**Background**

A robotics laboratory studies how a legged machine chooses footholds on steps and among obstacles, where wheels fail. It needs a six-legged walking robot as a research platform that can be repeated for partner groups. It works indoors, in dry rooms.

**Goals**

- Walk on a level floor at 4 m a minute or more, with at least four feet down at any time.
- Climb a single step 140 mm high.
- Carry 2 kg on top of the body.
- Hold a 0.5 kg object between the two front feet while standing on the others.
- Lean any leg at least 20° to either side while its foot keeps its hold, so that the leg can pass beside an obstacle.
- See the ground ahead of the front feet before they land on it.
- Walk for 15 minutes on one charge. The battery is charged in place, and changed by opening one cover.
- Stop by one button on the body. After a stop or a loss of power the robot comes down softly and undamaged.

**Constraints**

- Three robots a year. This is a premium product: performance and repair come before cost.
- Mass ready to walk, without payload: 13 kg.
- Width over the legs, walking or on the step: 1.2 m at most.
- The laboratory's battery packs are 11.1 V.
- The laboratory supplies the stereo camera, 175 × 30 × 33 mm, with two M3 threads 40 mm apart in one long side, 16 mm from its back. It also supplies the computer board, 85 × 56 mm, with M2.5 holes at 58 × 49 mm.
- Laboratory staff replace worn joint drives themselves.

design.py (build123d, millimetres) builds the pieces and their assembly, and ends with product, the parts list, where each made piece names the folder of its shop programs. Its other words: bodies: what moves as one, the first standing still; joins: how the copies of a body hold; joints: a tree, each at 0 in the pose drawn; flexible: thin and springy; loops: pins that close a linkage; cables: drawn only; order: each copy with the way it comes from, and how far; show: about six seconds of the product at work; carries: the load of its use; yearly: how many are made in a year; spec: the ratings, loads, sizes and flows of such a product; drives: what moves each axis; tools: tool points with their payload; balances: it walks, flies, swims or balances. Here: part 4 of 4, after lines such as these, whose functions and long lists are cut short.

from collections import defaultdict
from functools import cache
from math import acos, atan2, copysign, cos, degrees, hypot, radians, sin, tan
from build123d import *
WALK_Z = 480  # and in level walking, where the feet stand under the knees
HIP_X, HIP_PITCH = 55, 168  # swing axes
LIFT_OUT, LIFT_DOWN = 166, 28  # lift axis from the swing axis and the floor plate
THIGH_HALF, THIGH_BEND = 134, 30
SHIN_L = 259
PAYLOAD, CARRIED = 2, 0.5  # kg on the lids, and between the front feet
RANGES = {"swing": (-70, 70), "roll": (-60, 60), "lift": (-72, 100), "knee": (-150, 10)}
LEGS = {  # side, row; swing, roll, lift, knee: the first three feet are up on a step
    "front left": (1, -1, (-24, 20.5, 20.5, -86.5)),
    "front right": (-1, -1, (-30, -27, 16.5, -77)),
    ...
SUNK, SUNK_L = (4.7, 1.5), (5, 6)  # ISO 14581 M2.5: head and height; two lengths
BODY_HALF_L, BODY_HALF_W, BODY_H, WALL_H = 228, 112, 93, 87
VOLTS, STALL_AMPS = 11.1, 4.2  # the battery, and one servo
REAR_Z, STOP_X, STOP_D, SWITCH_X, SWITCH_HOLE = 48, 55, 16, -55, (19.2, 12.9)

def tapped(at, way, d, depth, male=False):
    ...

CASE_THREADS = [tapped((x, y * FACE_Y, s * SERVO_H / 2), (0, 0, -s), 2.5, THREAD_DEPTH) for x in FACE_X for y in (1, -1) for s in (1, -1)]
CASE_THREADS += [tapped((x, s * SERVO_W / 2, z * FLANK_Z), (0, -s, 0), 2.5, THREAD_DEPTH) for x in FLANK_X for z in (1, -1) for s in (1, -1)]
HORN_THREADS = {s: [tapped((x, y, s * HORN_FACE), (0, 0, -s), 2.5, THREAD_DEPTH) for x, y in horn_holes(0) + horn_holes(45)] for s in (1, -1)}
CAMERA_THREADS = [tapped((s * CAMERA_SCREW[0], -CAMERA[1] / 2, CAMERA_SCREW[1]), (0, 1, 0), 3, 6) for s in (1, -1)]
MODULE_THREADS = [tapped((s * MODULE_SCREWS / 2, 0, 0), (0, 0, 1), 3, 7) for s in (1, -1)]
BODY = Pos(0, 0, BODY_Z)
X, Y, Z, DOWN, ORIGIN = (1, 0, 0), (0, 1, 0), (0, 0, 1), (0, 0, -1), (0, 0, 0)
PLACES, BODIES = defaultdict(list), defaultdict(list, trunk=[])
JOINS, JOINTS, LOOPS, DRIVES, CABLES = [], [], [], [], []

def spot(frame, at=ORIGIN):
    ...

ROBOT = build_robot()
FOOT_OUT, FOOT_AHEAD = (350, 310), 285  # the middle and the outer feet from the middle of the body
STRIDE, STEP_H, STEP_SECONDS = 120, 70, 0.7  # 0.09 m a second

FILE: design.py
RIPPLE = (("front left", "middle right"), ("middle left", "rear right"), ("rear left", "front right"))  # two feet step while four carry


def leg_angles(row, back, height):
    """Swing, roll, lift and knee for a foot that stands so far behind its place, and so high."""
    x, y = FOOT_OUT[abs(row)] - HIP_X, row * (FOOT_AHEAD - HIP_PITCH) + back
    out, up = hypot(x, y) - LIFT_OUT, height + 1 + LIFT_DOWN - WALK_Z
    slope, fold = degrees(atan2(up, out)), degrees(acos(hypot(out, up) / (2 * SHIN_L)))  # thigh and shin are equally long
    return degrees(atan2(y, x)), 0, slope + fold + THIGH_BEND / 2, THIGH_BEND / 2 - 2 * fold


def posture(seconds, angles):
    """angles(leg, row): its swing, roll, lift and knee."""
    move = {f"{leg} {name}": angle - drawn for leg, (_, row, pose) in LEGS.items() for name, angle, drawn in zip(RANGES, angles(leg, row), pose)}
    return {"move": move, "seconds": seconds}


def walk(beat):
    """Six beats a cycle. A foot is carried forward in two beats, and pushes straight back in four."""
    def angles(leg, row):
        phase = (beat - 2 * next(k for k, legs in enumerate(RIPPLE) if leg in legs)) % 6
        return leg_angles(row, STRIDE * (0.5, 0, -0.5, -0.25, 0, 0.25)[phase], STEP_H * (phase == 1))
    return posture(STEP_SECONDS / 2, angles)


def reach(*front_right):
    return posture(1.2, lambda leg, row: front_right if leg == "front right" else leg_angles(row, 0, 0))

SHOW = [walk(0) | {"seconds": 1}, *map(walk, range(1, 13)), reach(-50, 20, 45, 5), posture(1.2, lambda leg, row: LEGS[leg][2])]

NYLON, ANODISED, BRIGHT = "#2b2c2f plastic", "#27282b anodised", "stainless steel"
PLATED, DARK = "zinc steel", "blackened steel"  # machine screws are of class 10.9
SERVO = "bus servo XM540-W270 11.1 V 4.2 A 10 N m with encoder and driver"
THIN_BEARING, FLANGED_BEARING = "sealed ball bearing 6706 30 x 37 x 4", "shielded flanged ball bearing F688 8 x 16 x 5"
FOUR_POINT_BEARING = "sealed thin-section four-point contact ball bearing JHA10XL0 25.4 x 34.925 x 6.35, preloaded"


def made(name, material, finish):
    return {name: {"folder": name.lower().replace(" ", "_"), "material": material, "finish": finish}}


def bought(what, finish, material, grams, threads=None):
    return {"bought": what, "finish": finish, "material": material, "grams": grams} | ({"threads": threads} if threads else {})


PIECES = {}
for names, material, finish in (
    (("Hip bracket", "Roll yoke", "Left hip fork", "Right hip fork", "Servo bridge", "Thigh cover", "Thigh cap", "Thigh pan",
      "Left knee fork", "Right knee fork", "Shin", "Middle panel", "End panel", "Lid", "Nose", "Battery tray", "Terminal cover",
      "Lead stay", "Right lead stay"), "PA12", NYLON),
    (("Floor plate", "Hip cradle", "Front bulkhead", "Middle bulkhead", "Rear panel"), "aluminium 5052-H32", ANODISED),
    (("Swing arm", "Drive hub", "Thigh plate", "Bearing plate", "Coupling rod", "Post tie", "Horn plate", "Back plate"),
     "aluminium 6061-T6", ANODISED),
    (("Crank", "Foot ring", "Horn journal", "Pivot"), "aluminium 6061-T6", "aluminium"),
    (("Rail",), "aluminium 6063-T6", "aluminium"),
    (("Crank post", "Short post"), "stainless steel 303", BRIGHT),
    (("Top rail",), "acetal (POM)", NYLON),
    (("Foot",), "rubber NBR", "black rubber"),
    (("Skid pad",), "foam", "black rubber"),
    (("Power board", "Leg board"), "FR4", "green plastic"),
    (("Hub board",), "FR4", "black plastic"),
):
    for name in names:
        PIECES |= made(name, material, finish)

product = {
    "name": "Six-legged walking robot",
    "yearly": 3,
    "pieces": PIECES | {
        "Servo case": bought(SERVO, "#1d1e20 plastic", "aluminium 6061-T6", 150, CASE_THREADS),
        "Servo output": bought(SERVO, "#1d1e20 plastic", "aluminium 6061-T6", 15, HORN_THREADS[1] + HORN_THREADS[-1]),
        "Servo horn": bought(SERVO, "aluminium", "aluminium 6061-T6", 11, HORN_THREADS[1]),
        "Servo plug": bought("plug JST EHR-4", "#dcdad0 plastic", "PA6", 0.3),
        "Horn bearing outer ring": bought(THIN_BEARING, "steel", "bearing steel 100Cr6", 4.7),
        "Horn bearing inner ring": bought(THIN_BEARING, "steel", "bearing steel 100Cr6", 2.8),
        "Back bearing outer ring": bought(FLANGED_BEARING, "steel", "bearing steel 100Cr6", 3.2),
        "Back bearing inner ring": bought(FLANGED_BEARING, "steel", "bearing steel 100Cr6", 1.3),
        "Crank bearing outer ring": bought(FOUR_POINT_BEARING, "black rubber", "bearing steel 100Cr6", 10),
        "Crank bearing inner ring": bought(FOUR_POINT_BEARING, "steel", "bearing steel 100Cr6", 5.9),
        "Leg fan": bought("fan 30 x 30 x 7 12 V 0.6 W", "black plastic", "PBT-GF30", 5),
        "Body fan": bought("fan 40 x 40 x 10 12 V 0.6 W", "black plastic", "PBT-GF30", 14),
        "Rod bush": bought("flanged polymer plain bush 6 x 8 x 5", "#3a3a3c plastic", "acetal (POM)", 0.3),
        "Stereo camera": bought("stereo depth camera USB 5 V 2 W", "#46484c paint", "aluminium 6061-T6", 166, CAMERA_THREADS),
        "Computer": bought("single-board computer 5 V 6 W with heat sink and CAN port", "#1f5c36 plastic", "FR4", 75),
        "Attitude sensor": bought("attitude sensor IMU USB 5 V 0.3 W", "#c8641e paint", "aluminium 6061-T6", 20, MODULE_THREADS),
        "Radio": bought("radio modem 2.4 GHz USB 5 V 0.5 W", "#44464a plastic", "ABS", 15, MODULE_THREADS),
        "Battery": bought("lithium polymer battery 11.1 V 8 Ah 25C with 200 A protection, balancer and thermistor", "#27477a plastic", "PVC", 540),
        "Battery strap": bought("hook-and-loop strap 20 x 250", "black fabric", "fabric", 4) | {"flexible": True},
        "Stop button": bought("emergency stop button 16 mm, latching, 1 NC, 24 V 3 A", "#c0281e plastic", "PA6", 18,
                              [tapped((0, 0, 0), DOWN, STOP_D, 14, True)]),
        "Stop button nut": bought("panel nut M16 x 1", "black plastic", "PA6", 1, [tapped((0, 0, 0), Z, STOP_D, 4)]),
        "Main switch": {"bought": "SWITCH rocker", "finish": "black plastic"},
        "Power lamp": bought("snap-in panel lamp 6.4 mm, green LED with resistor, 12 V 0.1 W", "#2f9e4a plastic", "PC", 1),
        "Charge jack": {"bought": "JACK 5.5x2.1"},
        "Charge jack nut": {"bought": "ISO4035 M8x1"},
        "Grommet": bought("split rubber grommet 16 x 22 x 1.5", "black rubber", "rubber EPDM", 1.4),
        **{name: bought("cable tie 2.5 x 100", "black plastic", "PA6", 0.2) | {"flexible": True}
           for name in ("Stay tie", "Roll lead tie", "Arm tie", "Tab tie", "Thigh tie")},
        "Fuse tie": bought("cable tie 2.5 x 160", "black plastic", "PA6", 0.3) | {"flexible": True},
        "Socket tie": bought("cable tie 2.5 x 160", "black plastic", "PA6", 0.4) | {"flexible": True},
        "Foot sleeve": bought("spacer sleeve 4.2 x 6 x 4", BRIGHT, "stainless steel 304", 0.5),
        "Idler sleeve": bought("knurled compression limiter 2.7 x 4 x 5", "brass", "brass C360", 0.3),
        "Cheek sleeve": bought("knurled compression limiter 2.7 x 4 x 3", "brass", "brass C360", 0.2),
        "Feed socket": bought("Mini-Fit HCS connector, 12 poles of 8 A, header and plug", "#dcdad0 plastic", "PA6", 8),
        "Thigh socket": bought("Micro-Fit 3.0 connector, 10 poles of 5 A, header and plug", "black plastic", "PA6", 3),
        "Wide socket": bought("Micro-Fit 3.0 connector, 8 poles, header and plug", "black plastic", "PA6", 2.5),
        "Switch socket": bought("Micro-Fit 3.0 connector, 6 poles, header and plug", "black plastic", "PA6", 2),
        "Narrow socket": bought("Micro-Fit 3.0 connector, 4 poles, header and plug", "black plastic", "PA6", 1.5),
        "Stop socket": bought("Micro-Fit 3.0 connector, 2 poles, header and plug", "black plastic", "PA6", 1),
        "Servo socket": bought("JST EH connector, 4 poles, header and plug", "#dcdad0 plastic", "PA6", 0.6),
        "Fan socket": bought("JST PH connector, 2 poles, header and plug", "#dcdad0 plastic", "PA6", 0.2),
        "Thermistor socket": bought("JST XH connector, 2 poles, header and plug", "#dcdad0 plastic", "PA6", 0.4),
        "Charge socket": bought("JST VH connector, 2 poles of 10 A, header and plug", "#dcdad0 plastic", "PA6", 1.2),
        "Power terminal": bought("press-fit power terminal M5 180 A, 16 pins, with screw and ring lug", "tin", "brass C360", 10),
        "Battery socket": bought("AS150U anti-spark connector 150 A with signal pins, both halves", "black plastic", "PA6", 35),
        "Main fuse": bought("MIDI fuse 80 A 32 V in a covered in-line holder, with ring lugs", "black plastic", "PA6", 30),
        **{name: bought(f"countersunk screw ISO 14581 M2.5x{length}", PLATED, "bolt steel 23MnB4", length / 25,
                        [tapped((0, 0, -SUNK[1]), DOWN, 2.5, length - SUNK[1] - 0.4, True)])
           for name, length in zip(("Locating screw", "Back plate screw"), SUNK_L)},
        "Plate screw": {"bought": "ISO7380 M2.5x6", "finish": DARK},
        "Case screw": {"bought": "ISO7380 M2.5x6", "finish": DARK},
        "Horn screw": {"bought": "ISO7380 M2.5x8", "finish": DARK},
        "Bright screw M2.5": {"bought": "ISO7380 M2.5x8", "finish": PLATED},
        "Fan screw": {"bought": "ISO7380 M2.5x10", "finish": DARK},
        "Arm screw": {"bought": "ISO7380 M2.5x12", "finish": DARK},
        "Crank screw": {"bought": "ISO7380 M2.5x12", "finish": PLATED},
        "Yoke screw": {"bought": "ISO7380 M2.5x14", "finish": DARK},
        "Short screw M3": {"bought": "ISO7380 M3x6", "finish": PLATED},
        "Screw M3": {"bought": "ISO7380 M3x8", "finish": DARK},
        "Bright screw M3": {"bought": "ISO7380 M3x8", "finish": PLATED},
        "Cross screw": {"bought": "ISO7380 M3x14", "finish": PLATED},
        "Long screw M3": {"bought": "ISO7380 M3x16", "finish": DARK},
        "Short screw M4": {"bought": "ISO7380 M4x10", "finish": PLATED},
        "Foot screw": {"bought": "ISO7380 M4x12", "finish": PLATED},
        "Fork screw": {"bought": "ISO7380 M4x18", "finish": DARK},
        "Post screw": {"bought": "ISO7380 M4x18", "finish": PLATED},
        "Short post screw": {"bought": "ISO7380 M4x14", "finish": PLATED},
        "Hub screw": {"bought": "TAPPING 2.2x6.5", "finish": PLATED},
        "Shin screw": {"bought": "TAPPING 2.9x9.5", "finish": PLATED},
        "Washer M4": {"bought": "ISO7089 M4"},
        "Lock nut M3": {"bought": "ISO10511 M3"},
        "Insert M2.5": {"bought": "INSERT M2.5x4"},
        "Insert M3": {"bought": "INSERT M3x6"},
        "Insert M4": {"bought": "INSERT M4x8"},
        "Clinch nut M3": {"bought": "CLINCH M3"},
        "Clinch nut M4": {"bought": "CLINCH M4"},
        "Standoff M3": {"bought": "STANDOFF M3x8"},
        "Long standoff M3": {"bought": "STANDOFF M3x25"},
        "Standoff M2.5": {"bought": "STANDOFF M2.5x8"},
    },
    "bodies": dict(BODIES),
    "joins": JOINS,
    "joints": JOINTS,  # each range is one axis's own; the controller keeps the legs off each other and off the body
    "loops": LOOPS,
    # In the ripple gait, with the payload, a foot carries up to 66 N. A lift joint needs 6.3 N m at most and 3.9 as a root mean square,
    #   a knee 3.4 and 1.9; the feet's grip evens the two out. On three feet a lift joint needs 8.7 N m.
    # On the step a lift joint needs 6.3 N m and a roll joint 3.9: over the lasting torque and under half the peak, so it doesn't rest there.
    # At lift and knee the fork runs on horn and idler, as usual with such servos. The second servo's crank runs in a four-point bearing
    #   in the thigh's side plate, which takes the rods' pull and its tilting moment.
    "drives": DRIVES,
    "tools": [{"on": "Lid-2", "at": spot(BODY, (0, 0, BODY_H)), "payload_kg": PAYLOAD},
              *({"on": f"Foot-{k}", "at": spot(PLACES["Foot"][k - 1]), "payload_kg": CARRIED / 2} for k in (3, 4))],
    "carries": [{"on": ["Lid-2"], "newtons": 10 * PAYLOAD}],
    "balances": True,
    # Rails. Battery: 11.1 V, 200 A, by the AS150U under the front lid and two AWG 8 leads to the power board's covered 180 A terminals.
    #     The plus lead has an 80 A main fuse next to the socket. Walking takes about 25 A.
    #     All 36 servos stalled would take 151 A, less the pack's sag, for the second or two until their overload cut-outs trip.
    #   Six servo rails, one a leg: 11.1 V, 25.2 A at stall, each through a 30 A fuse and a 30 A change-over relay on the power board.
    #     The feed lead and its plugs share that among four cores and contacts a pole, 6.3 A each.
    #     On the leg board each servo has a 5 A fuse, and from there its own pair of cores and contacts. The leg fan has 0.5 A on the hub board.
    #   Logic rail: 11.1 V, through a 3 A fuse and the main switch; it feeds the relays' coils, body fan, power lamp
    #     and each leg board's 3.3 V regulator.
    #   5 V, 2 A, from the logic rail by the power board's converter: the computer and its USB devices, 1.8 A.
    #   Charge jack in the rear panel: 12.6 V, 3 A, through a 5 A fuse to the battery, which balances its own cells.
    # Stop button: opens the coil circuit of all six relays, in series with a transistor that the computer holds on. Logic stays alive.
    #   The computer reads that circuit, the pack's voltage and its thermistor through the power board's converter chip. After a stop it
    #   also turns the servos' torque off, and keeps its transistor off until the operator resets it; a servo that still answers shows a welded relay.
    #   A relay at rest puts its leg's rail on 0.33 ohm, so after the stop button, the main switch or a reset the motors brake through their
    #   drivers' diodes, with 3.2 V at most. From its walking height the robot sinks in 2.2 s, at 0.2 m/s at most, and lands with 0.15 J
    #   on the pads under its yokes, about 100 N each. For any other halt, and on a low pack, it sits down first.
    # Each job has a plug of its own kind or number of poles; plugs that are alike have the same pins.
    # Each servo holds its motor, driver and encoder, and has no brake; its lead and plug carry 11.1 V (4.2 A at stall) and RS-485.
    #   Swing and roll servo: a lead each from the leg board. The roll lead is tied to the arm 25 from its plug, with no joint between.
    #   Both lift servos, both knee servos and the leg fan: a lead each from the hub board, which the thigh lead feeds from the leg board.
    #   Thigh and roll lead are robot cable for 360 degrees of twist a metre, and take the swing in a slack loop over their leg board.
    #   From the arm's tab to the thigh's tie the thigh lead is 235 long and slides in the fork's eye; roll and lift together at their ends need 232.
    # Leg boards: servo rail, logic rail and CAN by a feed lead each from the power board. Two TVS arrays on each guard the RS-485 sockets.
    # Stereo camera, attitude sensor and radio: USB leads from the computer, which has 5 V, CAN and I2C from the power board.
    # The green lamp on each leg board is for service, with the lids off.
    "cables": CABLES,
    "order": ROBOT.steps,
    "show": SHOW,
    "spec": {"grams": 13000, "volts": VOLTS},
}
